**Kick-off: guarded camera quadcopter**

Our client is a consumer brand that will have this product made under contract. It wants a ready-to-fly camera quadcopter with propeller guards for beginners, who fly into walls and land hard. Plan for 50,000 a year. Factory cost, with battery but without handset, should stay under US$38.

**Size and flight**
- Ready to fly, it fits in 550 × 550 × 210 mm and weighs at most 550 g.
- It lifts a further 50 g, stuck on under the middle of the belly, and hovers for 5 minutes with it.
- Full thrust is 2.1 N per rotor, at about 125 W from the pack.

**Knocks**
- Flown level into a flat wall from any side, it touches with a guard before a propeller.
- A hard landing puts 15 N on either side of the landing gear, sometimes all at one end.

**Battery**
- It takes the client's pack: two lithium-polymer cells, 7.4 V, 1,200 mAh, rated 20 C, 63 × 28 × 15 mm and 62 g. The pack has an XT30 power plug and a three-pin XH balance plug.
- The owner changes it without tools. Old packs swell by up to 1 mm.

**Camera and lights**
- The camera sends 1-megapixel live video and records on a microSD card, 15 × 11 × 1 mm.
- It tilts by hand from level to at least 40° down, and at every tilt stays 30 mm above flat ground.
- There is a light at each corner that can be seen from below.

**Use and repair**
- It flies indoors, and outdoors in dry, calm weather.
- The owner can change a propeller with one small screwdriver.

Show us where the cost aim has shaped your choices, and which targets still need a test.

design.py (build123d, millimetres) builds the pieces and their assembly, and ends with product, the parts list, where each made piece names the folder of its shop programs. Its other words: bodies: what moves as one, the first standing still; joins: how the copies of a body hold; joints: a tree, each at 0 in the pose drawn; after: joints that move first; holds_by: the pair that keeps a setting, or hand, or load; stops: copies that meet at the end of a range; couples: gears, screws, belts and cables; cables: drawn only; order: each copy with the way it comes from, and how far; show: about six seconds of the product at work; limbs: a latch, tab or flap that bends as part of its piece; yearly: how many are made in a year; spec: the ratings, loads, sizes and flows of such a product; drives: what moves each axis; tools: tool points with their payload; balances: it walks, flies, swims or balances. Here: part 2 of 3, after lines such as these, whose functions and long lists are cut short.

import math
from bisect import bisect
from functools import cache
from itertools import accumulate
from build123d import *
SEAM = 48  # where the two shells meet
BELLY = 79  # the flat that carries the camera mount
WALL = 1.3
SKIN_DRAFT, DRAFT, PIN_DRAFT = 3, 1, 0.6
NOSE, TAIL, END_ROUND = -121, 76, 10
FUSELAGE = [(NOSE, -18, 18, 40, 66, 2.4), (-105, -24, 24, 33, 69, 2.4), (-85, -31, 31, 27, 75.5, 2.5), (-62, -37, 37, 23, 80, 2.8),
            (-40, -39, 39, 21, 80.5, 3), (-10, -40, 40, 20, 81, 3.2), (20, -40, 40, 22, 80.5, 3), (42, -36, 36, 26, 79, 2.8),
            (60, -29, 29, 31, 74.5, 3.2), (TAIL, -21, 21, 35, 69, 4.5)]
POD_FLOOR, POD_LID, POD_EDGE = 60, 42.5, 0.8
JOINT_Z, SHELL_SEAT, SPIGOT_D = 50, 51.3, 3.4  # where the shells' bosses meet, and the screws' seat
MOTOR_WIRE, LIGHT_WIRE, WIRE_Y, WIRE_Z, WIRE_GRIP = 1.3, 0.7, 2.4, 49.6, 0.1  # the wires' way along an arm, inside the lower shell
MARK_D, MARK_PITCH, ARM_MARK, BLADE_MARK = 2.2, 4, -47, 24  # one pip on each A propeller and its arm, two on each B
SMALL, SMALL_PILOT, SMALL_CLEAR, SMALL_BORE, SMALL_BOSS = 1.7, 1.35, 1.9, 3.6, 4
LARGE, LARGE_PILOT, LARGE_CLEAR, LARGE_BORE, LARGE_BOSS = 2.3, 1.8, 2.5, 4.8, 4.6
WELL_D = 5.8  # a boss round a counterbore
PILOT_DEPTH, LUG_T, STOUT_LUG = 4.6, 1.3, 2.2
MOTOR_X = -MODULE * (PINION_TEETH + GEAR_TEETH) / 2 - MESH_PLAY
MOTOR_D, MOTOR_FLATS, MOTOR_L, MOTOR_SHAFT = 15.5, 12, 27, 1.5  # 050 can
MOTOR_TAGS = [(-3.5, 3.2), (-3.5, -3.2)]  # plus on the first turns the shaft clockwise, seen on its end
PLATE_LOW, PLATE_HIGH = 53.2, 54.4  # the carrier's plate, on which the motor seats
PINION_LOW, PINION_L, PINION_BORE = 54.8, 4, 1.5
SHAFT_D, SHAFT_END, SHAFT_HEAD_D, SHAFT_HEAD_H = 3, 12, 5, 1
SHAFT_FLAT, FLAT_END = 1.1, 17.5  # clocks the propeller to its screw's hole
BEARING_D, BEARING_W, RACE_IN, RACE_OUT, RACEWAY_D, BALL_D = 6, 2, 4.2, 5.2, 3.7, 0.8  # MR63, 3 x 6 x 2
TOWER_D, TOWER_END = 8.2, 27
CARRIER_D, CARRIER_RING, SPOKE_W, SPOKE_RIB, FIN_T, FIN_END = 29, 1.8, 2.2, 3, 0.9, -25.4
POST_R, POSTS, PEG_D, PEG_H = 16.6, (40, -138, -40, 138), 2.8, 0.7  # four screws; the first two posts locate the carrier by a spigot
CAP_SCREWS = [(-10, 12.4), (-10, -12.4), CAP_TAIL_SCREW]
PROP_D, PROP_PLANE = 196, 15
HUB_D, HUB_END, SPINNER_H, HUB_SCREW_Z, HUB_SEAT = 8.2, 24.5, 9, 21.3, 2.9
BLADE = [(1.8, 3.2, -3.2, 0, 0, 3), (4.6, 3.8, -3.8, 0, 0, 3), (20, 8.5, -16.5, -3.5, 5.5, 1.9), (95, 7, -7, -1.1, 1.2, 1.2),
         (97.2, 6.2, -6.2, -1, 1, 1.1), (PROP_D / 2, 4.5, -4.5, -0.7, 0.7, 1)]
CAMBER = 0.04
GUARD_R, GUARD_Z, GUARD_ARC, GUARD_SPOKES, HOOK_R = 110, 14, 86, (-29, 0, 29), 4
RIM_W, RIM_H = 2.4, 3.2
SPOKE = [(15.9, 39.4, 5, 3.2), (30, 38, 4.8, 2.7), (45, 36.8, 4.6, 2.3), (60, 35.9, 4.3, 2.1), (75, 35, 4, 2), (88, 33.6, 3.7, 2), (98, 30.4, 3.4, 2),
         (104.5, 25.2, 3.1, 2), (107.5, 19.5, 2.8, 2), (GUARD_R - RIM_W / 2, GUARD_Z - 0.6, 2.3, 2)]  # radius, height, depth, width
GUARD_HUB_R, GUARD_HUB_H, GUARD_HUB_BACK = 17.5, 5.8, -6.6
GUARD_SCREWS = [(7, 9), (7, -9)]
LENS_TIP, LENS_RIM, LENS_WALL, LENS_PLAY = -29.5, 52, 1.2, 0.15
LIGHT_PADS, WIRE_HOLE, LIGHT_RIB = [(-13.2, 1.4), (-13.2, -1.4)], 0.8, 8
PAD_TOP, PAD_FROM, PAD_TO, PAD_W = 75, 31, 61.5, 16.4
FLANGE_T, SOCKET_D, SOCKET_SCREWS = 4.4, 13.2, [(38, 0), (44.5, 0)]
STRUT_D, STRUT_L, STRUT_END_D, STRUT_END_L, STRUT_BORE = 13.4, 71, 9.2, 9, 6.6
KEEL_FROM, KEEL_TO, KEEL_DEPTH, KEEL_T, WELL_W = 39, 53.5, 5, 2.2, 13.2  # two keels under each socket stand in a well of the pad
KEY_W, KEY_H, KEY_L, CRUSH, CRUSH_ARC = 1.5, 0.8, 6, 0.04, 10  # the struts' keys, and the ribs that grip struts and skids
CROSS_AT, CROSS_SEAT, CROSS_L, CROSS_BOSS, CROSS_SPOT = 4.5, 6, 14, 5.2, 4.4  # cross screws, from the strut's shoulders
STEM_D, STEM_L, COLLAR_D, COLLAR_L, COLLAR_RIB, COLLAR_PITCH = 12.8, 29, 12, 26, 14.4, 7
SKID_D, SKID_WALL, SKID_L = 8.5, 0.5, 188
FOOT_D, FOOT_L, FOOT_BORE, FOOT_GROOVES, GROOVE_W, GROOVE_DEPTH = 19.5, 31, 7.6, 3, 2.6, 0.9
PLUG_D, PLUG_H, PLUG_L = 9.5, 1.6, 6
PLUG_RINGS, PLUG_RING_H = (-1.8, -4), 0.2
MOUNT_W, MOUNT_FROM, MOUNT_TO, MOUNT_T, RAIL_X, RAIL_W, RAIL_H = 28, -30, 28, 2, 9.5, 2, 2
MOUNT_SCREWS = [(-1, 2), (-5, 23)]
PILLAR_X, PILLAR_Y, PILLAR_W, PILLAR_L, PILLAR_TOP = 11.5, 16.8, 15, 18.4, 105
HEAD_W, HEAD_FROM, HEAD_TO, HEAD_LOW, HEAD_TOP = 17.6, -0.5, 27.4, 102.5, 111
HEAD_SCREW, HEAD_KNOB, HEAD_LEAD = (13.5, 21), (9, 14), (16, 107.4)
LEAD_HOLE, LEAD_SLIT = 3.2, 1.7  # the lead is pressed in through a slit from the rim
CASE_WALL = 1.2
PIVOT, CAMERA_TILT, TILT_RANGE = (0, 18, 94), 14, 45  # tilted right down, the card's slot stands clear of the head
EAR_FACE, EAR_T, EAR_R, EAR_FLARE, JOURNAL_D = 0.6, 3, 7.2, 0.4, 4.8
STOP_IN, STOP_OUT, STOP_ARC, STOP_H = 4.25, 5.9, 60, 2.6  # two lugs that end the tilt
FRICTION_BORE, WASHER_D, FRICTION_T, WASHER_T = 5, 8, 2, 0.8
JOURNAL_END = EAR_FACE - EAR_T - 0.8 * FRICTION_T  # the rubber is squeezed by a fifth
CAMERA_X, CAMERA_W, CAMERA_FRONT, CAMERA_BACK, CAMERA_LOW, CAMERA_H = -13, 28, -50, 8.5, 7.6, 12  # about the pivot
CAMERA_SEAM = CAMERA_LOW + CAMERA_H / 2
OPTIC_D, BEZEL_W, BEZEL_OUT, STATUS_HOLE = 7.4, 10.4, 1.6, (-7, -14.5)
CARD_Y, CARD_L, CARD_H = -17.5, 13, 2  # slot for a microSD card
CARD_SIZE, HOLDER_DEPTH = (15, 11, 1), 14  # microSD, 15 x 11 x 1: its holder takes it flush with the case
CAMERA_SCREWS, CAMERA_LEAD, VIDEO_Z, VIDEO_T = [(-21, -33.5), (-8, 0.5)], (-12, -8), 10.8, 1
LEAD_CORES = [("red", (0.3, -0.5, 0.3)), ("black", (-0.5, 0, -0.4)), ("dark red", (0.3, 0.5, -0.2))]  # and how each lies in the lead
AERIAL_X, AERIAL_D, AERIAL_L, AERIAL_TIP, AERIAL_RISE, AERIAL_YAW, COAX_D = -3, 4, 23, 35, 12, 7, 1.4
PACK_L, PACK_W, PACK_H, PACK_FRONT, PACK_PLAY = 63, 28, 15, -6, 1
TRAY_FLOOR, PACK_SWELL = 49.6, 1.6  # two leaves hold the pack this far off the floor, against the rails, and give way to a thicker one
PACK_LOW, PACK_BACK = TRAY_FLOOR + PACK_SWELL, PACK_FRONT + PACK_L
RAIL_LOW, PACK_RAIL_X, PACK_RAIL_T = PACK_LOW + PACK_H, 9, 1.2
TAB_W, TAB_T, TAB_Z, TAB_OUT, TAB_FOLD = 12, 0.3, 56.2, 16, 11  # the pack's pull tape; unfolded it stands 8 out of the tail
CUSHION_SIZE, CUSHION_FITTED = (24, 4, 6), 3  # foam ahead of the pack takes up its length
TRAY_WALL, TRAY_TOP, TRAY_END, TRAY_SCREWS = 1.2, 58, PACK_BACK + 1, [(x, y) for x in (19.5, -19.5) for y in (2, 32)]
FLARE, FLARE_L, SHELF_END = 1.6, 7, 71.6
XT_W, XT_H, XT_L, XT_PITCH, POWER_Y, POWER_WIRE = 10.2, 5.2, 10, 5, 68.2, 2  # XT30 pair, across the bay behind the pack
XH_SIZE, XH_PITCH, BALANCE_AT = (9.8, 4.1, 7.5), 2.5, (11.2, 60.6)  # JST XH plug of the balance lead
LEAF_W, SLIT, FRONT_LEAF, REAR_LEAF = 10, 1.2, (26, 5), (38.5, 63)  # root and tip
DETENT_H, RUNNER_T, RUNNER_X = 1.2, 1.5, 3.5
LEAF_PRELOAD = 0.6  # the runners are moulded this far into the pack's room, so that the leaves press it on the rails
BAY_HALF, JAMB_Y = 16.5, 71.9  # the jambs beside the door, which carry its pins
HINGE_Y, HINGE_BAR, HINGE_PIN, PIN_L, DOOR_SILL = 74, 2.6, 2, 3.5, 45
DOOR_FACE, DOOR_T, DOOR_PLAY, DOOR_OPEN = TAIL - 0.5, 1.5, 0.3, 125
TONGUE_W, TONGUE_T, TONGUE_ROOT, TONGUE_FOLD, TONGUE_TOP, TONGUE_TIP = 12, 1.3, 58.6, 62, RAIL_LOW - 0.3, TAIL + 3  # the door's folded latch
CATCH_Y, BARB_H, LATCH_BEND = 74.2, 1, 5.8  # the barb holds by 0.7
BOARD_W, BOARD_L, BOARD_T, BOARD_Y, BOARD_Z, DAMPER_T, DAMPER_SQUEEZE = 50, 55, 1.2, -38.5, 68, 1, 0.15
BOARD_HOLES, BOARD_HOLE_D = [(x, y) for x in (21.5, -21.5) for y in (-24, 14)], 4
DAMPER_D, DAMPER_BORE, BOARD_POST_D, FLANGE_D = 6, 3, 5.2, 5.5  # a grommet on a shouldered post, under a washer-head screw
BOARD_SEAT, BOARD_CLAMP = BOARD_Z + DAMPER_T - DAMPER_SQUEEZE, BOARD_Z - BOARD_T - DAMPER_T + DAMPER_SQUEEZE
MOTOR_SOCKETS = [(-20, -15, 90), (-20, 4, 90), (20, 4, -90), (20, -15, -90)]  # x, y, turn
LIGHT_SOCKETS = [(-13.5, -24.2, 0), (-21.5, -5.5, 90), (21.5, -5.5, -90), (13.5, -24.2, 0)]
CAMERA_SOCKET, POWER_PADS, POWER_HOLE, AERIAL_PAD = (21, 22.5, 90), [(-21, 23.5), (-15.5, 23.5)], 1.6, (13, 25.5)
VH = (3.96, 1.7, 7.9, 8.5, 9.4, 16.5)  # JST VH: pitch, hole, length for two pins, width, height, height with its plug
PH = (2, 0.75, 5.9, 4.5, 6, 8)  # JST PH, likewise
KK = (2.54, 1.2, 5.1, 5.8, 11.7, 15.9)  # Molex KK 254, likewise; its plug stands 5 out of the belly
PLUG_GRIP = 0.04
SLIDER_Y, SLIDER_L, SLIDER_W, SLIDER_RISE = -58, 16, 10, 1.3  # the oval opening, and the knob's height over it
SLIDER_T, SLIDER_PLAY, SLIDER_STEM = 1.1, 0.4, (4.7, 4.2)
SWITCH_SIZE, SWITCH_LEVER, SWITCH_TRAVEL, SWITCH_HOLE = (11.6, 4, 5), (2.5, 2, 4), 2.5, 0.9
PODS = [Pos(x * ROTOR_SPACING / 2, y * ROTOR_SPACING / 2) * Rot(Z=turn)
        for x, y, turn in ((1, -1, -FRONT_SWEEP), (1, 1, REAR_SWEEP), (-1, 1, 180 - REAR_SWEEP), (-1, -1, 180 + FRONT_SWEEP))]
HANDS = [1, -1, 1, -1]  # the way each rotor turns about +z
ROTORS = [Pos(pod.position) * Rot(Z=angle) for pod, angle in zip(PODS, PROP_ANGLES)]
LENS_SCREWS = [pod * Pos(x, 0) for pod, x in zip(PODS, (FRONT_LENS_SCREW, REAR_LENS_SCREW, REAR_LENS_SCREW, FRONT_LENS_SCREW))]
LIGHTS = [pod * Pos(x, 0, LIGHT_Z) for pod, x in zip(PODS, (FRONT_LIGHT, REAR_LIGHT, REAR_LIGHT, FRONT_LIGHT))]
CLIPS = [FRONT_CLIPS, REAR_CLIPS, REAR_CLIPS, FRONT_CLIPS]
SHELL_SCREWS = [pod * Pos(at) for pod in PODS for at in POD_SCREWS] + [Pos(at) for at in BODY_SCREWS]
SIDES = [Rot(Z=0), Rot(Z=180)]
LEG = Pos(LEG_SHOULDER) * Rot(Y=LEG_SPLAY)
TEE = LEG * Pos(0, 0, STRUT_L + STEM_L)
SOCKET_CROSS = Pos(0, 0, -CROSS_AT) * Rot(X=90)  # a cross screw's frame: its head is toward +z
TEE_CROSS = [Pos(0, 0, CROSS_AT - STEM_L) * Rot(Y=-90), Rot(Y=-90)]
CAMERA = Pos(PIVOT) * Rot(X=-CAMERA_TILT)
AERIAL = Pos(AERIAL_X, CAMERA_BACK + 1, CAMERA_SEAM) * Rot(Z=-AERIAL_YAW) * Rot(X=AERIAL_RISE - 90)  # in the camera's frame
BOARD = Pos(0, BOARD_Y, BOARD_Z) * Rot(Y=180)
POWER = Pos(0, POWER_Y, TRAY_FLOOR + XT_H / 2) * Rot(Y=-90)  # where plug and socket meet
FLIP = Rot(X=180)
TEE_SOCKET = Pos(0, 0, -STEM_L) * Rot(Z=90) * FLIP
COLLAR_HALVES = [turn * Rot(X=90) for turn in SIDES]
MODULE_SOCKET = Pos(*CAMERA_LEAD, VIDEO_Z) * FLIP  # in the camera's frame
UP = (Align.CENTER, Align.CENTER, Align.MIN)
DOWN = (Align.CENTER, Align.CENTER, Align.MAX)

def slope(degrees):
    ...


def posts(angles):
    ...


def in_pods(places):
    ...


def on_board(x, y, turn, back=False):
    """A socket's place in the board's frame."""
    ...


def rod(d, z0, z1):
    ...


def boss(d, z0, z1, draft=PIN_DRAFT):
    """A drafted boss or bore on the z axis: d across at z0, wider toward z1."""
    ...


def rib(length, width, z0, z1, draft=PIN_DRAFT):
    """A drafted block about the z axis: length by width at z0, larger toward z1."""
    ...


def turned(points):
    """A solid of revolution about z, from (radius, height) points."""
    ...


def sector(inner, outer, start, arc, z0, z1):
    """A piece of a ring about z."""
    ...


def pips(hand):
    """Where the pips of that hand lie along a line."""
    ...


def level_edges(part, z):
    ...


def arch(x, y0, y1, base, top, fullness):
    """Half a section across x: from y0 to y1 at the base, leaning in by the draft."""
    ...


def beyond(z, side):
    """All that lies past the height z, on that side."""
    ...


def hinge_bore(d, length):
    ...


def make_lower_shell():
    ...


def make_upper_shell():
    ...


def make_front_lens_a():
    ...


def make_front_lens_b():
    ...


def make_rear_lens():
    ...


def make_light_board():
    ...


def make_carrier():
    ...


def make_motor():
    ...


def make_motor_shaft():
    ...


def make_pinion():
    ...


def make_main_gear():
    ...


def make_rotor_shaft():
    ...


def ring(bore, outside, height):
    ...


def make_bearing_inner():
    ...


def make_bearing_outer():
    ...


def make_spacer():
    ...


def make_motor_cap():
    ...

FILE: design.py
# ================================================================ propeller and guard
def camber_line(row, hand, t):
    """A point of a blade's mean surface; t runs from 0 at the leading edge to 1 at the trailing edge."""
    radius, lead, trail, lead_z, trail_z, _ = row
    bow = CAMBER * (lead - trail) * 4 * t * (1 - t) * (lead_z != trail_z)
    return Vector(radius, hand * (lead + (trail - lead) * t), PROP_PLANE + lead_z + (trail_z - lead_z) * t - bow)


def blade_section(row, hand):
    spots = [(1 - math.cos(k * math.pi / 8)) / 2 for k in range(9)]
    swell = lambda t: row[5] / 2 * (4 * t * (1 - t)) ** 0.3 * (1.06 - 0.12 * t)
    edges = lambda way: [Vector(0, -hand * slope(SKIN_DRAFT), end * way) * row[5] / 2 for end in (1, -1)]
    return Wire([Edge.make_spline([camber_line(row, hand, t) + Vector(0, 0, way * swell(t)) for t in spots], edges(way), parameters=list(range(9)), scale=False)
                 for way in (1, -1)])


def hub_screw_bore():
    return Pos(0, 0, HUB_SCREW_Z) * Rot(X=-90) * turned([(0, 0), (0.9, 0), (0.9, HUB_SEAT), (1.75, HUB_SEAT), (1.75, 6), (0, 6)])


def propeller(hand):
    bore, flat, middle = SHAFT_D / 2 + 0.03, SHAFT_FLAT + 0.02, camber_line(BLADE[2], hand, 0.5)
    with BuildPart() as socket:  # for the shaft and its flat
        add(turned([(0, 2.5), (0.8, 2.8), (bore - 0.2, SHAFT_END - 0.6), (bore, SHAFT_END - 0.3), (bore, HUB_END - 0.3), (bore + 0.3, HUB_END), (0, HUB_END)]))
        with BuildSketch(Plane.YZ):
            Polygon(*[(-flat - (z - SHAFT_END) * slope(DRAFT), z) for z in (0, FLAT_END - 1)], (-bore - 0.1, FLAT_END - 0.2), (-bore - 0.1, 0), align=None)
        extrude(amount=bore, both=True, mode=Mode.SUBTRACT)
    with BuildPart() as prop:
        with BuildSketch(Plane.XZ):  # hub and spinner
            with BuildLine():
                Polyline((1, 0), (0, 0), (0, HUB_END), (HUB_D / 2 - 0.2, HUB_END), (HUB_D / 2, PROP_PLANE), (HUB_D / 2 - 0.1, SPINNER_H))
                Bezier((HUB_D / 2 - 0.1, SPINNER_H), (HUB_D / 2 - 0.2, SPINNER_H / 2), (2.4, 0), (1, 0))
            make_face()
        revolve(axis=Axis.Z)
        with PolarLocations(0, 2):
            add(Solid.make_loft([blade_section(row, hand) for row in BLADE], ruled=True))
            add([Pos(BLADE_MARK + x, middle.Y) * rod(MARK_D, middle.Z - 1.5, middle.Z) for x in pips(hand)])
        add([socket.part, hub_screw_bore()], mode=Mode.SUBTRACT)
    return prop.part


def make_propeller_a():
    return propeller(1)


def make_propeller_b():
    return propeller(-1)


def spoke_path():
    return Edge.make_spline([Vector(r, 0, z) for r, z, *_ in SPOKE])


def guard_back():
    """What is cut off the guard's hub to clear the motor cap."""
    return Pos(GUARD_HUB_BACK, 0, POD_LID) * Rot(Y=DRAFT) * Solid.make_box(30, 60, 60, Plane((-30, -30, -55)))


def make_guard():
    path, plate = spoke_path(), POD_LID - STOUT_LUG
    with BuildPart() as spoke:
        for r, z, depth, width in SPOKE:
            along = path.tangent_at(Vector(r, 0, z))
            with BuildSketch(Plane((r, 0, z), x_dir=along.cross(Vector(0, 1, 0)), z_dir=along)):
                Ellipse(depth / 2, width / 2)
        loft()
    with BuildLine() as rim:  # an arc that hooks inward at both ends
        arc = CenterArc((0, 0, GUARD_Z), GUARD_R, -GUARD_ARC / 2, GUARD_ARC)
        JernArc(arc @ 1, arc % 1, HOOK_R, 95)
        JernArc(arc @ 0, -(arc % 0), HOOK_R, -95)
    with BuildPart() as guard:
        low, inner = POD_LID - GUARD_HUB_H, GUARD_HUB_R - 1.8  # a shallow cup round the bearing tower
        add(turned([(TOWER_D / 2 + 0.35, POD_LID), (GUARD_HUB_R - 0.1, POD_LID), (GUARD_HUB_R, SPOKE[0][1]), (GUARD_HUB_R - 0.1, low), (inner, low), (inner - 0.2, plate),
                    (TOWER_D / 2 + 0.35, plate)]))
        add(guard_back(), mode=Mode.SUBTRACT)
        with Locations(*GUARD_SCREWS):
            add(rod(SMALL_CLEAR, plate, POD_LID), mode=Mode.SUBTRACT)
        with Locations(*[Rot(Z=angle) for angle in GUARD_SPOKES]):
            add(spoke.part)
        line = rim.wires()[0]
        with BuildSketch(Plane(line @ 0, x_dir=(0, 0, 1), z_dir=line % 0)):
            Ellipse(RIM_H / 2, RIM_W / 2)
        sweep(path=line)
    return guard.part


# ================================================================ legs
def cross_boss():
    end = CROSS_SEAT - CROSS_L - 0.2  # just past the screw's point
    return turned([(0, end), (CROSS_BOSS / 2, end), (CROSS_BOSS / 2 + 0.3, 0), (CROSS_BOSS / 2, CROSS_SEAT), (0, CROSS_SEAT)])


def cross_hole():
    return turned([(0, -10), (SMALL_PILOT / 2, -10), (SMALL_PILOT / 2, 0), (SMALL_CLEAR / 2, 0), (SMALL_CLEAR / 2, CROSS_SEAT), (CROSS_SPOT / 2, CROSS_SEAT),
                   (CROSS_SPOT / 2 + 0.2, 10), (0, 10)])


def crush_ribs(profile, angles):
    """Narrow ribs along a bore, from (radius, height) points."""
    section = Face(Wire.make_polygon([(r, 0, z) for r, z in profile]))
    return [Rot(Z=angle - CRUSH_ARC / 2) * Solid.revolve(section, CRUSH_ARC, Axis.Z) for angle in angles]


def strut_key(play=0):
    return Pos(-STRUT_END_D / 2, 0) * rib(2 * KEY_H + 5 * play, KEY_W + play, -KEY_L - 8 * play, 0)


def strut_socket():
    """The bore for a strut's end, from the shoulder at z = 0 downward, with its keyway and four ribs."""
    r, grip, floor = STRUT_END_D / 2 + 0.05, STRUT_END_D / 2 - CRUSH, -STRUT_END_L - 0.3
    bore = turned([(0, 0), (r + 0.35, 0), (r + 0.05, -0.4), (r - 0.05, floor), (0, floor)])
    ribs = crush_ribs([(r + 0.1, -0.5), (grip, -1.2), (grip - 0.05, floor), (r + 0.1, floor)], range(45, 360, 90))
    return bore.cut(*ribs).fuse(strut_key(0.04))


def keels():
    """Two blades under the socket's sole. Their outer ends run along the strut, the way that the mould draws."""
    reach, along = WELL_W / 2 - 0.07, LEG.inverse() * Pos(KEEL_TO, 0, PAD_TOP)
    blades = [LEG * Pos(along.position.X - 15, way * (reach - KEEL_T / 2)) * rib(30, KEEL_T - 0.2, along.position.Z - 14, along.position.Z + 1) for way in (1, -1)]
    room = Solid.make_box(30, PAD_W, KEEL_DEPTH + 0.5, Plane((KEEL_FROM, -PAD_W / 2, PAD_TOP - KEEL_DEPTH)))
    return [blade & room for blade in blades]


def make_leg_socket():
    top, land = PAD_TOP + FLANGE_T, LARGE_BORE / 2
    with BuildPart() as socket:
        with BuildSketch(Plane.XY.offset(PAD_TOP)):
            with Locations(((PAD_FROM + PAD_TO) / 2, 0)):
                SlotOverall(PAD_TO - PAD_FROM - 3, PAD_W - 1)
        extrude(amount=FLANGE_T + 1)
        with BuildSketch(Plane.YZ):  # the flange's crown, for draft
            Polygon((-10, PAD_TOP), (10, PAD_TOP), (10, top - 0.4), (land, top), (-land, top), (-10, top - 0.4), align=None)
        extrude(amount=PAD_TO + 5, mode=Mode.INTERSECT)
        with Locations(LEG):
            add([rod(SOCKET_D, -20, 0), SOCKET_CROSS * cross_boss()])
            add([strut_socket(), SOCKET_CROSS * cross_hole()], mode=Mode.SUBTRACT)
        add(beyond(PAD_TOP, -1), mode=Mode.SUBTRACT)
        add(keels())
        with Locations(*SOCKET_SCREWS):
            add(rod(LARGE_CLEAR, PAD_TOP, top), mode=Mode.SUBTRACT)
    return socket.part


def strut_core():
    """The bore in one half of a strut, from its lower end to the middle."""
    return boss(STRUT_BORE - 2 * (STRUT_L / 2 + STRUT_END_L) * slope(PIN_DRAFT), STRUT_L / 2, -STRUT_END_L)


def make_strut():
    r, end = STRUT_D / 2, STRUT_END_D / 2
    half = [(0, -STRUT_END_L), (end - 0.45, -STRUT_END_L), (end - 0.05, 0.5 - STRUT_END_L), (end, 0), (r - 0.2, 0), (r, 0.2)]
    with BuildPart() as strut:
        add(turned(half + [(x, STRUT_L - z) for x, z in half[::-1]]))
        with Locations(Location(), Pos(0, 0, STRUT_L + STEM_L) * TEE_SOCKET):  # keys bring the screws' holes in line
            add(strut_key())
        add([strut_core(), Pos(0, 0, STRUT_L) * FLIP * strut_core()], mode=Mode.SUBTRACT)
        with Locations(SOCKET_CROSS, Pos(0, 0, STRUT_L + STEM_L) * TEE_CROSS[0]):
            Cylinder(SMALL_CLEAR / 2, STRUT_D, mode=Mode.SUBTRACT)  # the screw bites in the far wall alone, and draws the sleeve onto the strut
    return strut.part


def collar_bore():
    """Half of the tee's bore for the skid, from its middle to its mouth, with three ribs."""
    r, grip, mouth = SKID_D / 2 + 0.1, SKID_D / 2 - CRUSH, COLLAR_L / 2
    bore = turned([(0, 0), (r, 0), (r + 0.13, mouth - 0.3), (r + 0.4, mouth), (0, mouth)])
    return bore.cut(*crush_ribs([(grip, 0), (grip, mouth - 1.4), (r + 0.2, mouth - 0.4), (r + 0.2, 0)], (-22, 90, 202)))


def tee_waist():
    return boss(7.4, 0, STRUT_END_L - STEM_L)


def make_tee():
    with BuildPart() as tee:
        with BuildSketch():  # collar with three ribs
            Rectangle(COLLAR_D / 2, COLLAR_L, align=(Align.MIN, Align.CENTER))
            with Locations(*[(COLLAR_RIB / 2 - 2.5, k * COLLAR_PITCH) for k in (-1, 0, 1)]):
                Circle(2.5)
        revolve(axis=Axis.Y)
        add(turned([(0, -STEM_L), (STEM_D / 2, -STEM_L), (STEM_D / 2, STRUT_END_L + 1 - STEM_L), (COLLAR_D / 2 - 0.6, 0), (0, 0)]))
        with Locations(*TEE_CROSS):
            add(cross_boss())
            add(cross_hole(), mode=Mode.SUBTRACT)
        with Locations(*COLLAR_HALVES):
            add(collar_bore(), mode=Mode.SUBTRACT)
        add([TEE_SOCKET * strut_socket(), tee_waist()], mode=Mode.SUBTRACT)
    return tee.part


def make_skid():
    with BuildPart() as skid:
        with Locations((0, 0, -SKID_L / 2)):
            add(ring(SKID_D - 2 * SKID_WALL, SKID_D, SKID_L))
        Cylinder(SMALL_CLEAR / 2, 2 * SKID_D, rotation=(0, 90, 0), mode=Mode.SUBTRACT)
    return skid.part


def make_foot():
    with BuildPart() as foot:
        with BuildSketch(Plane.XZ) as section:
            Polygon((FOOT_BORE / 2, 0), (FOOT_D / 2, 0), (FOOT_D / 2, FOOT_L), (FOOT_BORE / 2, FOOT_L), align=None)
            fillet(section.vertices().group_by(Axis.X)[-1], 3)
            with Locations(*[(FOOT_D / 2 + GROOVE_W / 2 - GROOVE_DEPTH, FOOT_L * (k + 1) / (FOOT_GROOVES + 1)) for k in range(FOOT_GROOVES)]):
                Circle(GROOVE_W / 2, mode=Mode.SUBTRACT)
        revolve(axis=Axis.Z)
    return foot.part


def make_end_plug():
    grip = SKID_D / 2 - SKID_WALL + 0.04
    barbs = [point for z in PLUG_RINGS for point in ((grip, z + 0.4), (grip + PLUG_RING_H, z), (grip, z - 1))]
    with BuildPart() as plug:
        add(turned([(0, PLUG_H), (PLUG_D / 2, PLUG_H), (PLUG_D / 2, 0), (grip, 0), *barbs, (grip - 0.45, -PLUG_L), (0, -PLUG_L)]))
        fillet(level_edges(plug.part, PLUG_H), 1)
        add(boss(2 * grip - 2.8, 0.2, -PLUG_L, DRAFT), mode=Mode.SUBTRACT)
    return plug.part


# ================================================================ camera
def tub(x, y0, y1, width, rim, floor, wall=0, radius=2):
    """A drafted box from its rim to its floor; with a wall, the room in it."""
    way = math.copysign(1, floor - rim)
    with BuildPart() as box:
        with BuildSketch(Plane.XY.offset(rim)):
            with Locations((x, (y0 + y1) / 2)):
                RectangleRounded(width - 2 * wall, y1 - y0 - 2 * wall, radius - wall)
        extrude(amount=floor - rim - way * wall, taper=DRAFT)
        if not wall:
            fillet(level_edges(box.part, floor), 0.7)
    return box.part


def pillar(wall):
    return tub(PILLAR_X, PILLAR_Y - PILLAR_L / 2, PILLAR_Y + PILLAR_L / 2, PILLAR_W, BELLY, PILLAR_TOP, wall)


def make_mount_base():
    deck, wall_x = BELLY + MOUNT_T, PILLAR_X - PILLAR_W / 2 + 0.9
    with BuildPart() as mount:
        with BuildSketch(Plane.XY.offset(BELLY)):
            with Locations((0, (MOUNT_FROM + MOUNT_TO) / 2)):
                RectangleRounded(MOUNT_W, MOUNT_TO - MOUNT_FROM, 1.5)
            with Locations((PILLAR_X, PILLAR_Y)):
                RectangleRounded(PILLAR_W + 2, PILLAR_L + 4, 1.5)
        extrude(amount=MOUNT_T, taper=2)
        with Locations(*[(way * RAIL_X, MOUNT_FROM + 20) for way in (1, -1)]):  # stiffening rails, and the tongue between them
            add(rib(RAIL_W, 37, deck + RAIL_H, deck - 0.5, 3))
        with Locations((0, MOUNT_FROM + 13)):
            add(rib(11, 19, deck + 0.9, deck - 0.5, 10))
        add(pillar(0))
        with Locations(Pos(PIVOT) * Plane.YZ.location):  # thrust ring, journal, webs and stop lugs of the tilt hinge
            add([turned([(4.1, EAR_FACE), (6, EAR_FACE), (6.1, wall_x), (4, wall_x)]), rod(JOURNAL_D, JOURNAL_END, wall_x)])
            add([Rot(Z=angle) * rib(10, 1, EAR_FACE + 0.3, wall_x) for angle in (0, 90)])
            add([sector(STOP_IN, STOP_OUT, middle - STOP_ARC / 2, STOP_ARC, EAR_FACE - STOP_H, EAR_FACE + 0.5) for middle in (0, 180)])
        add(pillar(CASE_WALL), mode=Mode.SUBTRACT)
        with Locations(HEAD_SCREW):
            add(boss(SMALL_BOSS, PILLAR_TOP - PILOT_DEPTH, PILLAR_TOP - 0.5))
            add(rod(SMALL_PILOT, PILLAR_TOP - PILOT_DEPTH, PILLAR_TOP), mode=Mode.SUBTRACT)
        add(Pos(PIVOT) * Rot(Y=90) * rod(LARGE_PILOT, JOURNAL_END, wall_x + 2), mode=Mode.SUBTRACT)
        with Locations(*MOUNT_SCREWS):
            add(rod(LARGE_CLEAR, BELLY, deck), mode=Mode.SUBTRACT)
    return mount.part


def head_box(wall):
    return tub(PILLAR_X, HEAD_FROM, HEAD_TO, HEAD_W, HEAD_LOW, HEAD_TOP, wall)


def head_lead_hole(out=1):
    slit = Solid.make_box(LEAD_SLIT, HEAD_LEAD[1] - HEAD_LOW + 0.5, out + 2, Plane((-LEAD_SLIT / 2, 0, -out)))
    return Pos(HEAD_LEAD[0], HEAD_FROM, HEAD_LEAD[1]) * Rot(X=-90) * rod(LEAD_HOLE, -out, 2).fuse(slit)


def make_mount_head():
    with BuildPart() as head:
        add(head_box(0))
        with Locations(HEAD_KNOB):
            add(boss(6.4, HEAD_TOP + 1.2, HEAD_TOP - 0.3, 15))
        add(head_box(CASE_WALL), mode=Mode.SUBTRACT)
        with Locations(HEAD_SCREW):
            add(boss(WELL_D, PILLAR_TOP, HEAD_TOP - 0.8))
            add([boss(SMALL_BORE, PILLAR_TOP + LUG_T, HEAD_TOP + 2), rod(SMALL_CLEAR, PILLAR_TOP, HEAD_TOP)], mode=Mode.SUBTRACT)
        add(head_lead_hole(), mode=Mode.SUBTRACT)
    return head.part


def camera_box(side, wall):
    return tub(CAMERA_X, CAMERA_FRONT, CAMERA_BACK, CAMERA_W, CAMERA_SEAM, CAMERA_SEAM + side * CAMERA_H / 2, wall, 1.8)


def along_camera(x, d, y0, y1):
    return Pos(x, 0, CAMERA_SEAM) * Rot(X=-90) * rod(d, y0, y1)


def card_slot(grow=0):
    return Solid.make_box(2.52, CARD_L + 2 * grow, CARD_H + 2 * grow, Plane((CAMERA_X + CAMERA_W / 2 - 2.5, CARD_Y - CARD_L / 2 - grow, CAMERA_SEAM - CARD_H / 2 - grow)))


def camera_half(side):
    """A half of the camera's case, with its bezel and the notches for lens, card and aerial."""
    with BuildPart() as half:
        add(camera_box(side, 0))
        with Locations((CAMERA_X, CAMERA_FRONT)):
            add(rib(BEZEL_W - 0.2, 2 * BEZEL_OUT, CAMERA_SEAM + side * BEZEL_W / 2, CAMERA_SEAM, DRAFT))
        add([camera_box(side, CASE_WALL), card_slot(), along_camera(CAMERA_X, OPTIC_D + 0.2, CAMERA_FRONT - 3, CAMERA_FRONT + 3),
             along_camera(AERIAL_X, COAX_D + 0.1, CAMERA_BACK - 3, CAMERA_BACK + 1)], mode=Mode.SUBTRACT)
    return half.part


def ear_openings():
    """The hinge's bore, and the arcs in which the stop lugs end the tilt."""
    far = EAR_FACE - EAR_T - 0.5
    arcs = [sector(STOP_IN - 0.15, STOP_OUT + 0.15, middle - STOP_ARC / 2, STOP_ARC + TILT_RANGE, far, EAR_FACE) for middle in (0, 180)]
    return [Plane.YZ.location * opening for opening in (rod(JOURNAL_D + 0.25, far, EAR_FACE), *arcs)]


def ear_draft():
    """What is cut off the ear, on the washer's side."""
    return Pos(EAR_FACE - EAR_T, 0, 0) * Rot(Y=-PIN_DRAFT) * Solid.make_box(1, 20, 10 + CAMERA_LOW - 0.1, Plane((-1, -10, -10)))


def make_camera_base():
    with BuildPart() as base:
        add(camera_half(-1))
        with BuildSketch(Plane.YZ.offset(EAR_FACE)):  # the hinge's ear
            Circle(EAR_R)
            Polygon((-EAR_R + 0.02, -0.5), (EAR_R - 0.02, -0.5), (EAR_R + EAR_FLARE, CAMERA_LOW + 0.9), (-EAR_R - EAR_FLARE, CAMERA_LOW + 0.9), align=None)
        extrude(amount=-EAR_T - 0.2)
        add([ear_draft(), *ear_openings()], mode=Mode.SUBTRACT)
        with Locations(*CAMERA_SCREWS):
            add(boss(WELL_D, VIDEO_Z, CAMERA_LOW + 0.6))
            add([boss(SMALL_BORE, VIDEO_Z - LUG_T, CAMERA_LOW), rod(SMALL_CLEAR, CAMERA_LOW, VIDEO_Z)], mode=Mode.SUBTRACT)
        with BuildSketch(Plane.XY.offset(CAMERA_LOW)):  # window for the lead's socket
            with Locations(CAMERA_LEAD):
                RectangleRounded(PH[2] + PH[0] + 1, PH[3] + 1, 0.8)
        extrude(amount=VIDEO_Z - CAMERA_LOW, mode=Mode.SUBTRACT)
    return base.part


def make_camera_lid():
    top, seat = CAMERA_LOW + CAMERA_H, VIDEO_Z + VIDEO_T
    with BuildPart() as lid:
        add(camera_half(1))
        with Locations(*CAMERA_SCREWS):
            add(boss(SMALL_BOSS, seat, top - 0.6))
            add(rod(SMALL_PILOT, seat, top - CASE_WALL), mode=Mode.SUBTRACT)
        with Locations(STATUS_HOLE):
            add(rod(3, top - 2, top), mode=Mode.SUBTRACT)
    return lid.part


def make_camera_board():
    front, back, side = CAMERA_FRONT + 9, CAMERA_BACK - CASE_WALL - 0.5, CAMERA_X + CAMERA_W / 2
    with BuildPart() as board:
        with BuildSketch(Plane.XY.offset(VIDEO_Z)):
            with Locations((CAMERA_X, (front + back) / 2)):
                RectangleRounded(CAMERA_W - 2 * CASE_WALL - 0.5, back - front, 1)
            with Locations(*CAMERA_SCREWS):
                Circle(SMALL_CLEAR / 2, mode=Mode.SUBTRACT)
        extrude(amount=VIDEO_T)
        with Locations((CAMERA_X - 6.5, CARD_Y + 2, VIDEO_Z + VIDEO_T)):  # the transmitter's shield
            Box(8, 22, 2.5, align=UP)
        with Locations((side - 2 - HOLDER_DEPTH / 2, CARD_Y, VIDEO_Z + VIDEO_T)):  # the card's holder
            Box(HOLDER_DEPTH, CARD_L + 1, 2.5, align=UP)
        with Locations((side - CARD_SIZE[0] / 2, CARD_Y, CAMERA_SEAM)):
            Box(CARD_SIZE[0], CARD_SIZE[1] + 0.2, CARD_SIZE[2] + 0.1, mode=Mode.SUBTRACT)
        with Locations(*[MODULE_SOCKET * Pos(pin) for pin in pins(PH, 3)]):
            add(rod(PH[1], -VIDEO_T, 0), mode=Mode.SUBTRACT)
        with Locations((CAMERA_X, front - 2, CAMERA_SEAM)):  # sensor and lens holder
            Box(8.6, 6, 8.6)
        with Locations((AERIAL_X, back - 3, VIDEO_Z + VIDEO_T)):  # the aerial's terminal
            Box(2.6, 4, 3, align=UP)
        add(along_camera(AERIAL_X, COAX_D + 0.05, CAMERA_BACK - CASE_WALL - 4.5, back), mode=Mode.SUBTRACT)
    return board.part


def make_camera_lens():
    face = CAMERA_FRONT - BEZEL_OUT - 0.2
    with BuildPart() as barrel:
        add(along_camera(CAMERA_X, OPTIC_D, face, CAMERA_FRONT + 4))
        add(Pos(CAMERA_X, face, CAMERA_SEAM) * Rot(X=-90) * turned([(0, 0), (2.8, 0), (1.3, 0.9), (0, 0.7)]), mode=Mode.SUBTRACT)
    return barrel.part


def make_aerial():
    with BuildPart() as aerial:
        add(AERIAL * rod(AERIAL_D, 0, AERIAL_L))
        fillet(aerial.edges().filter_by(GeomType.CIRCLE), 1)
        add(along_camera(AERIAL_X, COAX_D, CAMERA_BACK - CASE_WALL - 4.5, CAMERA_BACK + 2))
    return aerial.part


def make_friction_washer():
    return ring(FRICTION_BORE, WASHER_D, FRICTION_T)


def make_pivot_washer():
    return ring(2.7, WASHER_D, WASHER_T)


# ================================================================ battery bay
def tray_body(wall):
    """The pack's channel as a solid, flared at its mouth; with a wall, the room in it."""
    half, front = PACK_W / 2 + PACK_PLAY + TRAY_WALL - wall, PACK_FRONT - CUSHION_FITTED - TRAY_WALL + wall
    side = [(half, front), (half, TRAY_END - FLARE_L), (half + FLARE, TRAY_END), (half + FLARE, TAIL)]
    with BuildPart() as body:
        for z in (TRAY_FLOOR - TRAY_WALL + wall, TRAY_TOP + wall):
            out = (z - TRAY_FLOOR) * slope(DRAFT)
            with BuildSketch(Plane.XY.offset(z)):
                Polygon(*[(way * (x + out), y - out * (y == front)) for way in (1, -1) for x, y in side[::way]], align=None)
        loft(ruled=True)
    return body.solid()


def tray_ends():
    """What lies behind the tray's walls, and behind the shelf on which the plugs lie."""
    walls = Pos(0, TRAY_END - 0.2, TRAY_FLOOR) * Rot(X=DRAFT) * Solid.make_box(60, 30, 30, Plane((-30, 0, -1)))
    return [walls.cut(beyond(TRAY_FLOOR, -1)), Solid.make_box(60, 30, 30, Plane((-30, SHELF_END, TRAY_FLOOR - 10)))]


def power_pads():
    return [(BOARD * Pos(x, y, BOARD_T)).position for x, y in POWER_PADS]

def make_tray():
    (outer, inner), root, seat = power_pads(), TRAY_FLOOR - 0.3, PACK_LOW + LEAF_PRELOAD
    with BuildPart() as tray:
        add(tray_body(0))
        with BuildSketch(Plane.XY.offset(TRAY_TOP)):  # ears
            with Locations(*[(0, y) for x, y in TRAY_SCREWS if x > 0]):
                SlotCenterToCenter(2 * TRAY_SCREWS[0][0], 5.6)
        extrude(amount=-LUG_T)
        with BuildSketch(Plane.XY.offset(TRAY_TOP)):  # a comb that grips the pigtail, so that a pull stops short of the solder
            with Locations(((outer.X + inner.X) / 2, outer.Y + 5)):
                RectangleRounded(outer.X - inner.X + 6.5, 18, 1)
            with Locations(*[(pad.X, pad.Y - 4) for pad in (outer, inner)]):
                SlotCenterToCenter(8.4, 0.85 * POWER_WIRE, rotation=90, mode=Mode.SUBTRACT)
        extrude(amount=-STOUT_LUG)
        add([tray_body(TRAY_WALL), *tray_ends()], mode=Mode.SUBTRACT)
        with BuildSketch(Plane.XY.offset(TRAY_FLOOR)):
            for start, tip in (FRONT_LEAF, REAR_LEAF):  # the slits that free the leaves
                with Locations((0, (start + tip + math.copysign(SLIT, tip - start)) / 2)):
                    Rectangle(LEAF_W + 2 * SLIT, abs(tip - start) + SLIT)
                with Locations((0, (start + tip) / 2)):
                    Rectangle(LEAF_W, abs(tip - start), mode=Mode.SUBTRACT)
            with Locations((0, PACK_FRONT + 20)):  # cooling slots
                with GridLocations(21, 18, 2, 2):
                    SlotOverall(14, 4, rotation=90)
        extrude(amount=-TRAY_WALL, mode=Mode.SUBTRACT)
        with BuildSketch(*[Plane.YZ.offset(way * RUNNER_X) for way in (1, -1)]):  # runners on the leaves
            front, back, crest = FRONT_LEAF[1] + 0.1, REAR_LEAF[1] - 0.1, seat + DETENT_H
            Polygon((front, root), (front + 10, root), (front + 3, seat), (front + 0.2, seat), align=None)
            # The rear one has a detent: the pack goes in over 40 degrees, and a pull of about 3 N brings it out over 45
            Polygon((PACK_BACK - 9, root), (back, root), (back, TRAY_FLOOR), (PACK_BACK + DETENT_H + 0.7, crest), (PACK_BACK + DETENT_H + 0.1, crest),
                    (PACK_BACK + 0.1, seat), (PACK_BACK - 3, seat), align=None)
        extrude(amount=RUNNER_T / 2, both=True)
        with Locations(*TRAY_SCREWS):
            add(rod(SMALL_CLEAR, TRAY_TOP - LUG_T, TRAY_TOP), mode=Mode.SUBTRACT)
    return tray.part


def tongue_line(inset):
    """The folded latch from the side, as (y, z) along its outer face (inset 0) or its inner one (1)."""
    t, fold = inset * TONGUE_T, TONGUE_FOLD
    return [(DOOR_FACE, TONGUE_ROOT + t), (fold + t, TONGUE_ROOT + 0.2 + t), (fold + t, TONGUE_ROOT + 3.2 - 0.7 * t),
            (CATCH_Y - 3 + 0.3 * t, TONGUE_TOP - t), (TONGUE_TIP, TONGUE_TOP - 0.1 - 0.85 * t)]


def tongue_sides(grow=0):
    """The block from which the latch takes its width, drafted both ways from the door's plate."""
    plate, half = DOOR_FACE - DOOR_T / 2, TONGUE_W / 2 + grow
    side = [(half - 0.2, TONGUE_FOLD - 1), (half, plate), (half - 0.1, TONGUE_TIP - 1), (half - 1.1, TONGUE_TIP + 0.1)]
    plan = Face(Wire.make_polygon([(way * x, y, TONGUE_ROOT - 1) for way in (1, -1) for x, y in side[::way]]))
    return Solid.extrude(plan, (0, 0, 12))


def make_door():
    inner, top = DOOR_FACE - DOOR_T, FUSELAGE[-1][4] - WALL - DOOR_PLAY - 0.1
    outer_face, crest = tongue_line(0), TONGUE_TOP + BARB_H
    with BuildPart() as tongue:
        with BuildSketch(Plane.YZ) as section:  # the barb leads in at 23.5 degrees; a finger on the tab frees it and tips the door open
            barb = [(CATCH_Y - 0.7, crest), (CATCH_Y - 0.3, crest), (CATCH_Y - 0.15, TONGUE_TOP)]
            Polygon(*outer_face[:-1], *barb, outer_face[-1], *tongue_line(1)[::-1], align=None)
            fillet(section.vertices().group_by(Axis.X)[1], 0.4)
            fillet(section.vertices().group_by(Axis.X)[0], 0.4 + TONGUE_T)
        extrude(amount=TONGUE_W, both=True)
        add(tongue_sides(), mode=Mode.INTERSECT)
    with BuildPart() as door:
        arc = FUSELAGE[-1][2] - WALL - DOOR_PLAY - 0.15
        extrude(Rot(Z=90) * Face(arch(inner, -arc, arc, SEAM, top, FUSELAGE[-1][5])), DOOR_T, dir=(0, 1, 0))
        Box(2 * (BAY_HALF - DOOR_PLAY - 0.2), 2 * TONGUE_TIP, 2 * BELLY, mode=Mode.INTERSECT)
        add([hinge_bore(HINGE_BAR, 2 * (BAY_HALF - 0.25)), hinge_bore(HINGE_PIN, 2 * (BAY_HALF + PIN_L))])
        with Locations((0, DOOR_FACE, TONGUE_ROOT + TONGUE_T)):  # notch round the latch
            Box(TONGUE_W + 1.4, 3 * DOOR_T, BELLY, align=UP, mode=Mode.SUBTRACT)
        add(tongue.part)
    return door.part


def make_battery():
    with BuildPart() as pack:
        Box(PACK_W, PACK_L, PACK_H, align=(Align.CENTER, Align.MIN, Align.MIN))
        fillet(pack.edges().filter_by(Axis.Y), 2)
        with BuildSketch(Plane.YZ):  # the pull tape, folded back behind the door
            with Locations((PACK_L + TAB_OUT, TAB_Z - PACK_LOW)):
                Rectangle(TAB_OUT + 1, TAB_T, align=(Align.MAX, Align.MIN))
                Rectangle(TAB_T, 3 * TAB_T, align=(Align.MAX, Align.MIN))
                with Locations((0, 2 * TAB_T)):
                    Rectangle(TAB_FOLD, TAB_T, align=(Align.MAX, Align.MIN))
        extrude(amount=TAB_W / 2, both=True)
    return pack.part


def make_cushion():
    with BuildPart() as cushion:
        Box(*CUSHION_SIZE, align=(Align.CENTER, Align.MIN, Align.MIN))
    return cushion.part


def make_balance_plug():
    with BuildPart() as plug:
        Box(*XH_SIZE, align=UP)
        with Locations(*[(way * XH_SIZE[0] / 2, 0, 0) for way in (1, -1)]):  # the flange stands out at the wires' end
            Box(2, XH_SIZE[1], XH_SIZE[2] - 1, align=UP, mode=Mode.SUBTRACT)
    return plug.part


def power_nose(grip=0):
    """The keyed part of an XT30 plug."""
    with BuildPart() as nose:
        with BuildSketch() as section:
            Rectangle(XT_H - 1.4 + grip, XT_W - 1.4 + grip)
            chamfer(section.vertices().group_by(Axis.Y)[0], 1)
        extrude(amount=-XT_L / 2)
    return nose.part


def make_power_socket():
    with BuildPart() as socket:
        Box(XT_H, XT_W, XT_L, align=DOWN)
        chamfer(level_edges(socket.part, -XT_L), 0.4)
        add(power_nose(), mode=Mode.SUBTRACT)
    return socket.part


def make_power_plug():
    with BuildPart() as plug:
        Box(XT_H, XT_W, XT_L, align=UP)
        add(power_nose(PLUG_GRIP))
    return plug.part


# ================================================================ flight board, switch and plugs
def pins(family, count):
    return [((k - (count - 1) / 2) * family[0], 0) for k in range(count)]


def make_flight_board():
    sockets = [*((at, VH, 2) for at in MOTOR_SOCKETS), *((at, PH, 2) for at in LIGHT_SOCKETS), (CAMERA_SOCKET, KK, 3)]
    with BuildPart() as board:
        with BuildSketch():
            RectangleRounded(BOARD_W, BOARD_L, 2)
            with Locations(*BOARD_HOLES):
                Circle(BOARD_HOLE_D / 2, mode=Mode.SUBTRACT)
            for (x, y, turn), family, count in sockets:
                with Locations(*[Pos(x, y) * Rot(Z=turn) * Pos(pin) for pin in pins(family, count)]):
                    Circle(family[1] / 2, mode=Mode.SUBTRACT)
            with Locations(*[(k * SWITCH_TRAVEL, SLIDER_Y - BOARD_Y) for k in (-1, 0, 1)]):
                Circle(SWITCH_HOLE / 2, mode=Mode.SUBTRACT)
            with Locations(*POWER_PADS):
                Circle(POWER_HOLE / 2, mode=Mode.SUBTRACT)
            with Locations(AERIAL_PAD):
                Circle(WIRE_HOLE / 2, mode=Mode.SUBTRACT)
        extrude(amount=BOARD_T)
    return board.part


def plug_nose(family, count, top, grip=0):
    """The part of a plug that enters its socket, with the rib that keys it."""
    pitch, _, length, width, height, _ = family
    with BuildPart() as nose:
        with BuildSketch(Plane.XY.offset(height / 3)):
            Rectangle(length + (count - 2) * pitch - 1.2 + grip, width - 1.4 + grip)
            Rectangle(1, width / 2, align=(Align.CENTER, Align.MIN))
        extrude(amount=top - height / 3)
    return nose.part


def socket_of(family, count):
    pitch, hole, length, width, height, _ = family
    with BuildPart() as socket:
        Box(length + (count - 2) * pitch, width, height, align=UP)
        add(plug_nose(family, count, height), mode=Mode.SUBTRACT)
        with Locations(*pins(family, count)):
            add(rod(hole - 0.1, -BOARD_T - 1.5, 0))
    return socket.part


def plug_of(family, count):
    pitch, _, length, width, height, mated = family
    with BuildPart() as plug:
        add(plug_nose(family, count, height, PLUG_GRIP))
        with Locations((0, 0, height)):
            Box(length + (count - 2) * pitch - 0.2, width - 0.6, mated - height, align=UP)
    return plug.part


def make_damper():
    with BuildPart() as grommet:
        with Locations((0, 0, -DAMPER_T), (0, 0, BOARD_T)):
            add(ring(DAMPER_BORE, DAMPER_D, DAMPER_T))
        add(ring(DAMPER_BORE, BOARD_HOLE_D, BOARD_T))
    return grommet.part


def make_switch_body():
    with BuildPart() as body:
        Box(*SWITCH_SIZE, align=UP)
        with Locations((0, 0, SWITCH_SIZE[2])):
            Box(SWITCH_LEVER[0] + SWITCH_TRAVEL, SWITCH_LEVER[1] + 0.1, 2, mode=Mode.SUBTRACT)
        with GridLocations(SWITCH_TRAVEL, 0, 3, 1):
            Box(0.6, 0.4, 3.2, align=DOWN)
    return body.part


def make_switch_lever():
    with BuildPart() as lever:
        with Locations((-SWITCH_TRAVEL / 2, 0, SWITCH_SIZE[2] - 0.95)):
            Box(*SWITCH_LEVER[:2], SWITCH_LEVER[2] + 0.95, align=UP)
    return lever.part


def knob(wall):
    """The slider's oval knob; with a wall, the room in it."""
    with BuildPart() as body:
        for z, inset in ((BELLY - WALL - SLIDER_T - 0.2, wall), (BELLY + SLIDER_RISE - wall, wall + 0.07)):
            with BuildSketch(Plane.XY.offset(z)):
                Ellipse((SLIDER_L - SWITCH_TRAVEL) / 2 - SLIDER_PLAY - inset, SLIDER_W / 2 - SLIDER_PLAY - inset)
        loft()
    return body.part


def make_slider():
    top, stem_end = BELLY + SLIDER_RISE, BOARD_Z + SWITCH_SIZE[2] + 0.2
    with BuildPart() as slider:
        add(knob(0))
        fillet(level_edges(slider.part, top), 0.5)
        with BuildSketch(Plane.XY.offset(BELLY - WALL - 0.2)):  # the flange, shut in behind the opening
            RectangleRounded(SLIDER_L + SWITCH_TRAVEL + 2, SLIDER_W + 2.5, 3)
        extrude(amount=-SLIDER_T)
        add(knob(SLIDER_T), mode=Mode.SUBTRACT)
        add(rib(*SLIDER_STEM, stem_end, top - 0.5))
        with Locations((0, 0, stem_end)):
            Box(SWITCH_LEVER[0] - 0.04, SWITCH_LEVER[1] - 0.04, top - SLIDER_T - stem_end, align=UP, mode=Mode.SUBTRACT)
    return slider.part


# ================================================================ screws
def screw(d, length, head, height, point):
    """A pan head screw with a cross recess; the shank points to -z."""
    with BuildPart() as part:
        add(turned([(0, -length), (point[0] / 2, -length), (d / 2, point[1] - length), (d / 2, 0), (head / 2, 0), (head / 2, height), (0, height)]))
        fillet(level_edges(part.part, height), height / 2)
        with BuildSketch(Plane.XY.offset(height)):
            Rectangle(0.55 * head, 0.14 * head)
            Rectangle(0.14 * head, 0.55 * head)
        extrude(amount=-0.6 * height, mode=Mode.SUBTRACT)
    return part.part


@cache
def make_tapping_screw(d, length):
    return screw(d, length, round(1.9 * d, 1), round(0.83 * d, 1), (0.2 * d, 0.8 * d))


def make_board_screw():
    with BuildPart() as part:
        add([Pos(0, 0, 0.4) * make_tapping_screw(SMALL, 6.4), rod(FLANGE_D, 0, 0.45)])
    return part.part


def make_propeller_screw():
    return screw(1.6, 4, 3.2, 1.3, (1.2, 0.2))


# ================================================================ wiring
def wire(d, finish, corners, bodies=()):
    """A cable through corners, each rounded to more than three diameters; bodies names those that carry its last points."""
    corners = [c.position if isinstance(c, Location) else Vector(c) for c in corners]
    ways = [(b - a).normalized() for a, b in zip(corners, corners[1:])]
    stops = [(corners[0], ways[0])]
    for corner, before, after in zip(corners[1:], ways, ways[1:]):
        reach = 3.3 * d * slope(before.get_angle(after) / 2) + 0.05
        stops += [(corner - before * reach, before), (corner + after * reach, after)]
    stops.append((corners[-1], ways[-1]))
    names = ["frame"] * (len(stops) - len(bodies)) + list(bodies)
    return {"d": d, "finish": finish, "through": [[name, [round(v, 2) for v in p], [round(v, 3) for v in way]] for name, (p, way) in zip(names, stops)]}


def plug_end(socket, family, pin, count=2, back=False):
    return (BOARD * on_board(*socket, back) * Pos(*pins(family, count)[pin], family[5])).position


def arm_wires(k):
    """Both wires of a motor and of its light, from the pod through the arm's clips to their plugs."""
    pod, front, side = PODS[k], k in (0, 3), math.copysign(1, PODS[k].position.X)
    root, run, tag = CLIPS[k][-1] - 4, SEAM - 2.4, PLATE_LOW - MOTOR_L - 1
    tags, colours = (MOTOR_TAGS, ("red", "blue")) if HANDS[k] > 0 else (MOTOR_TAGS[::-1], ("white", "black"))  # pin 0 is plus: crossed at the reverse motors
    for pin, ((x, y), colour) in enumerate(zip(tags, colours)):
        lane, end = math.copysign(WIRE_Y, y), plug_end(MOTOR_SOCKETS[k], VH, pin)
        yield wire(MOTOR_WIRE, colour + " plastic", [pod * Pos(MOTOR_X + x - 0.7, y, tag), pod * Pos(FIN_END + 0.7, lane, tag), pod * Pos(FIN_END + 0.7, lane, WIRE_Z),
                                                     pod * Pos(root, lane, WIRE_Z), (end.X, end.Y, run - 1.4 * pin), end])
    for pin, (x, y) in enumerate(LIGHT_PADS):
        lane, end = math.copysign(LIGHT_WIRE / 2, y), plug_end(LIGHT_SOCKETS[k], PH, pin)
        past_plugs = [] if front else [(side * 29, end.Y + 1, SEAM + 4)]
        yield wire(LIGHT_WIRE, ("red", "black")[pin] + " plastic", [LIGHTS[k] * Pos(x, y), LIGHTS[k] * Pos(x, y, -2.7), pod * Pos(CLIPS[k][0] + 3, lane, WIRE_Z),
                                                                    pod * Pos(root, lane, WIRE_Z), *past_plugs, (end.X, end.Y, SEAM + 4), end])


def power_wires():
    """The board's pigtail, with a loop that lets its socket out through the door, and the pack's power and balance leads."""
    side = PACK_W / 2 + PACK_PLAY + TRAY_WALL + POWER_WIRE
    for pad, colour, way in zip(power_pads(), ("red", "black"), (1, -1)):
        _, y, z = (POWER * Pos(0, way * XT_PITCH / 2)).position
        out, across, exit_z = side + FLARE + 0.3 + 1.1 * way, -side - 0.4 + 1.3 * way, RAIL_LOW - 3.2 - 1.2 * way
        yield wire(POWER_WIRE, colour + " rubber", [pad, (pad.X, pad.Y, 42), (out, 4, 29), (out, 34, 31), (out, 46, z), (out, y, z), (XT_L, y, z)])
        yield wire(POWER_WIRE, colour + " rubber", [(-2, PACK_BACK, exit_z), (across, PACK_BACK + 1.6, exit_z), (across, y, z), (-XT_L, y, z)])
    for pin, colour in enumerate(("black", "blue", "red")):
        x, y, z = BALANCE_AT[0] + (pin - 1) * XH_PITCH, BALANCE_AT[1], RAIL_LOW - 4 + 1.1 * pin
        yield wire(1, colour + " rubber", [(1, PACK_BACK, z), (x, y, z), (x, y, TRAY_FLOOR + XH_SIZE[2])])


def camera_wires():
    """The camera's lead, looping from the belly through the head to the camera; the aerial's tip; the receiver's aerial."""
    (x, z), entry = HEAD_LEAD, CAMERA * MODULE_SOCKET
    loop = [(9, -21, 88), (21, -19, 88), (25, -12, 98), (x + 1, -6, z), (x, 4.4, z), (x - 1, 4, 91)]
    for pin, (colour, lay) in enumerate(LEAD_CORES):
        plug, lay = plug_end(CAMERA_SOCKET, KK, pin, 3, True), Vector(lay)
        yield wire(0.9, colour + " plastic", [plug, Vector(plug.X, CAMERA_SOCKET[1] + BOARD_Y, 102) + lay, *(Vector(corner) + lay for corner in loop),
                                              *(entry * Pos(*pins(PH, 3)[pin], PH[5] + rise) for rise in (6, 0))], ["camera"] * 3)
    yield wire(0.9, "light grey plastic", [CAMERA * AERIAL * Pos(0, 0, z) for z in (AERIAL_L, AERIAL_L + AERIAL_TIP)], ["camera"] * 2)
    pad = (BOARD * Pos(*AERIAL_PAD, BOARD_T)).position
    yield wire(0.7, "white plastic", [pad, pad + Vector(0, 0, -10), pad + Vector(-14, 0, -11), pad + Vector(-16, 8, -11)])


# ================================================================ assembly
if __name__ == "__main__":
    small, longer, large, longest = (make_tapping_screw(*size) for size in ((SMALL, 5), (SMALL, 6), (LARGE, 8), (LARGE, 10)))
    carrier, motor, motor_shaft, pinion, gear = make_carrier(), make_motor(), make_motor_shaft(), make_pinion(), make_main_gear()
    shaft, inner, outer, spacer, hub_screw = make_rotor_shaft(), make_bearing_inner(), make_bearing_outer(), make_spacer(), make_propeller_screw()
    prop_a, prop_b, cap, guard = make_propeller_a(), make_propeller_b(), make_motor_cap(), make_guard()
    rear_lens, light, damper = make_rear_lens(), make_light_board(), make_damper()
    socket, strut, tee, skid, foot, end_plug = make_leg_socket(), make_strut(), make_tee(), make_skid(), make_foot(), make_end_plug()
    motor_socket, motor_plug, light_socket, light_plug = socket_of(VH, 2), plug_of(VH, 2), socket_of(PH, 2), plug_of(PH, 2)
    motors, board_screw = in_pods([(MOTOR_X, 0, PLATE_LOW)]), make_board_screw()
    bearings = in_pods([(0, 0, PLATE_HIGH - BEARING_W), (0, 0, TOWER_END)])
    skid_ends = [turn * TEE * Rot(X=-90 * way) * Pos(0, 0, SKID_L / 2) for turn in SIDES for way in (1, -1)]
    cross_screws = [turn * at * Pos(0, 0, CROSS_SEAT) for turn in SIDES for at in (LEG * SOCKET_CROSS, TEE * TEE_CROSS[0], TEE * TEE_CROSS[1])]
    pivot = Pos(PIVOT) * Rot(Y=-90)
    assembly = Compound(children=[
        Location() * make_lower_shell(),  # Lower shell-1
        Location() * make_upper_shell(),  # Upper shell-1
        *[at * Pos(0, 0, SHELL_SEAT) * small for at in SHELL_SCREWS],  # Shell screw
        PODS[0] * make_front_lens_a(),  # Front lens A-1
        PODS[3] * make_front_lens_b(),  # Front lens B-1
        *[pod * rear_lens for pod in PODS[1:3]],  # Rear lens
        *[at * light for at in LIGHTS],  # Light board
        *[at * Pos(0, 0, LENS_RIM) * FLIP * small for at in LENS_SCREWS],  # Lens screw
        *[pod * carrier for pod in PODS],  # Carrier
        *[at * Pos(0, 0, PLATE_HIGH - STOUT_LUG) * FLIP * longer for at in in_pods(posts(POSTS))],  # Carrier screw
        *[at * motor for at in motors[0::2]],  # Motor
        *[at * motor_shaft for at in motors[0::2]],  # Motor shaft
        *[at * motor for at in motors[1::2]],  # Reverse motor
        *[at * motor_shaft for at in motors[1::2]],  # Reverse motor shaft
        *[at * pinion for at in in_pods([(MOTOR_X, 0, PINION_LOW)])],  # Pinion
        *[pod * gear for pod in PODS],  # Main gear
        *[at * shaft for at in ROTORS],  # Rotor shaft
        *[at * outer for at in bearings],  # Bearing outer ring
        *[at * inner for at in bearings],  # Bearing inner ring
        *[at * spacer for at in in_pods([(0, 0, HUB_END)])],  # Spacer
        *[at * prop_a for at in ROTORS[0::2]],  # Propeller A
        *[at * prop_b for at in ROTORS[1::2]],  # Propeller B
        *[at * Pos(0, HUB_SEAT, HUB_SCREW_Z) * Rot(X=-90) * hub_screw for at in ROTORS],  # Hub screw
        *[pod * cap for pod in PODS],  # Motor cap
        *[at * Pos(0, 0, POD_LID - STOUT_LUG) * FLIP * longer for at in in_pods(CAP_SCREWS)],  # Cap screw
        *[pod * guard for pod in PODS],  # Guard
        *[at * Pos(0, 0, POD_LID - STOUT_LUG) * FLIP * longer for at in in_pods(GUARD_SCREWS)],  # Guard screw
        *[turn * socket for turn in SIDES],  # Leg socket
        *[turn * Pos(x, y, PAD_TOP + FLANGE_T) * longest for turn in SIDES for x, y in SOCKET_SCREWS],  # Socket screw
        *[turn * LEG * strut for turn in SIDES],  # Strut
        *[turn * TEE * tee for turn in SIDES],  # Tee
        *[turn * TEE * Rot(X=90) * skid for turn in SIDES],  # Skid
        *[at * make_tapping_screw(SMALL, CROSS_L) for at in cross_screws],  # Cross screw
        *[at * FLIP * foot for at in skid_ends],  # Foot
        *[at * end_plug for at in skid_ends],  # End plug
        Location() * make_mount_base(),  # Mount base-1
        *[Pos(x, y, BELLY + MOUNT_T) * large for x, y in MOUNT_SCREWS],  # Mount screw
        Location() * make_mount_head(),  # Mount head-1
        Pos(*HEAD_SCREW, PILLAR_TOP + LUG_T) * small,  # Head screw-1
        pivot * Pos(0, 0, -JOURNAL_END - FRICTION_T) * make_friction_washer(),  # Friction washer-1
        pivot * Pos(0, 0, -JOURNAL_END) * make_pivot_washer(),  # Pivot washer-1
        pivot * Pos(0, 0, WASHER_T - JOURNAL_END) * longest,  # Pivot screw-1
        CAMERA * make_camera_base(),  # Camera base-1
        CAMERA * make_camera_lid(),  # Camera lid-1
        CAMERA * make_camera_board(),  # Camera board-1
        CAMERA * make_camera_lens(),  # Camera lens-1
        CAMERA * make_aerial(),  # Aerial-1
        CAMERA * MODULE_SOCKET * socket_of(PH, 3),  # Module socket-1
        CAMERA * MODULE_SOCKET * plug_of(PH, 3),  # Module plug-1
        *[CAMERA * Pos(x, y, VIDEO_Z - LUG_T) * FLIP * make_tapping_screw(SMALL, 8) for x, y in CAMERA_SCREWS],  # Camera screw
        Location() * make_tray(),  # Battery tray-1
        *[Pos(x, y, TRAY_TOP - LUG_T) * FLIP * small for x, y in TRAY_SCREWS],  # Tray screw
        Location() * make_door(),  # Battery door-1
        Pos(0, PACK_FRONT, PACK_LOW) * make_battery(),  # Battery-1
        Pos(0, PACK_FRONT - CUSHION_FITTED, TRAY_FLOOR) * Rot(X=DRAFT) * Pos(0, 0, PACK_SWELL + 0.4) * make_cushion(),  # Battery cushion-1
        Pos(*BALANCE_AT, TRAY_FLOOR) * make_balance_plug(),  # Balance plug-1
        POWER * make_power_socket(),  # Power socket-1
        POWER * make_power_plug(),  # Power plug-1
        BOARD * make_flight_board(),  # Flight board-1
        *[BOARD * Pos(x, y) * damper for x, y in BOARD_HOLES],  # Board damper
        *[BOARD * Pos(x, y, BOARD_Z - BOARD_CLAMP) * board_screw for x, y in BOARD_HOLES],  # Board screw
        *[BOARD * on_board(*at) * motor_socket for at in MOTOR_SOCKETS],  # Motor socket
        *[BOARD * on_board(*at) * motor_plug for at in MOTOR_SOCKETS],  # Motor plug
        *[BOARD * on_board(*at) * light_socket for at in LIGHT_SOCKETS],  # Light socket
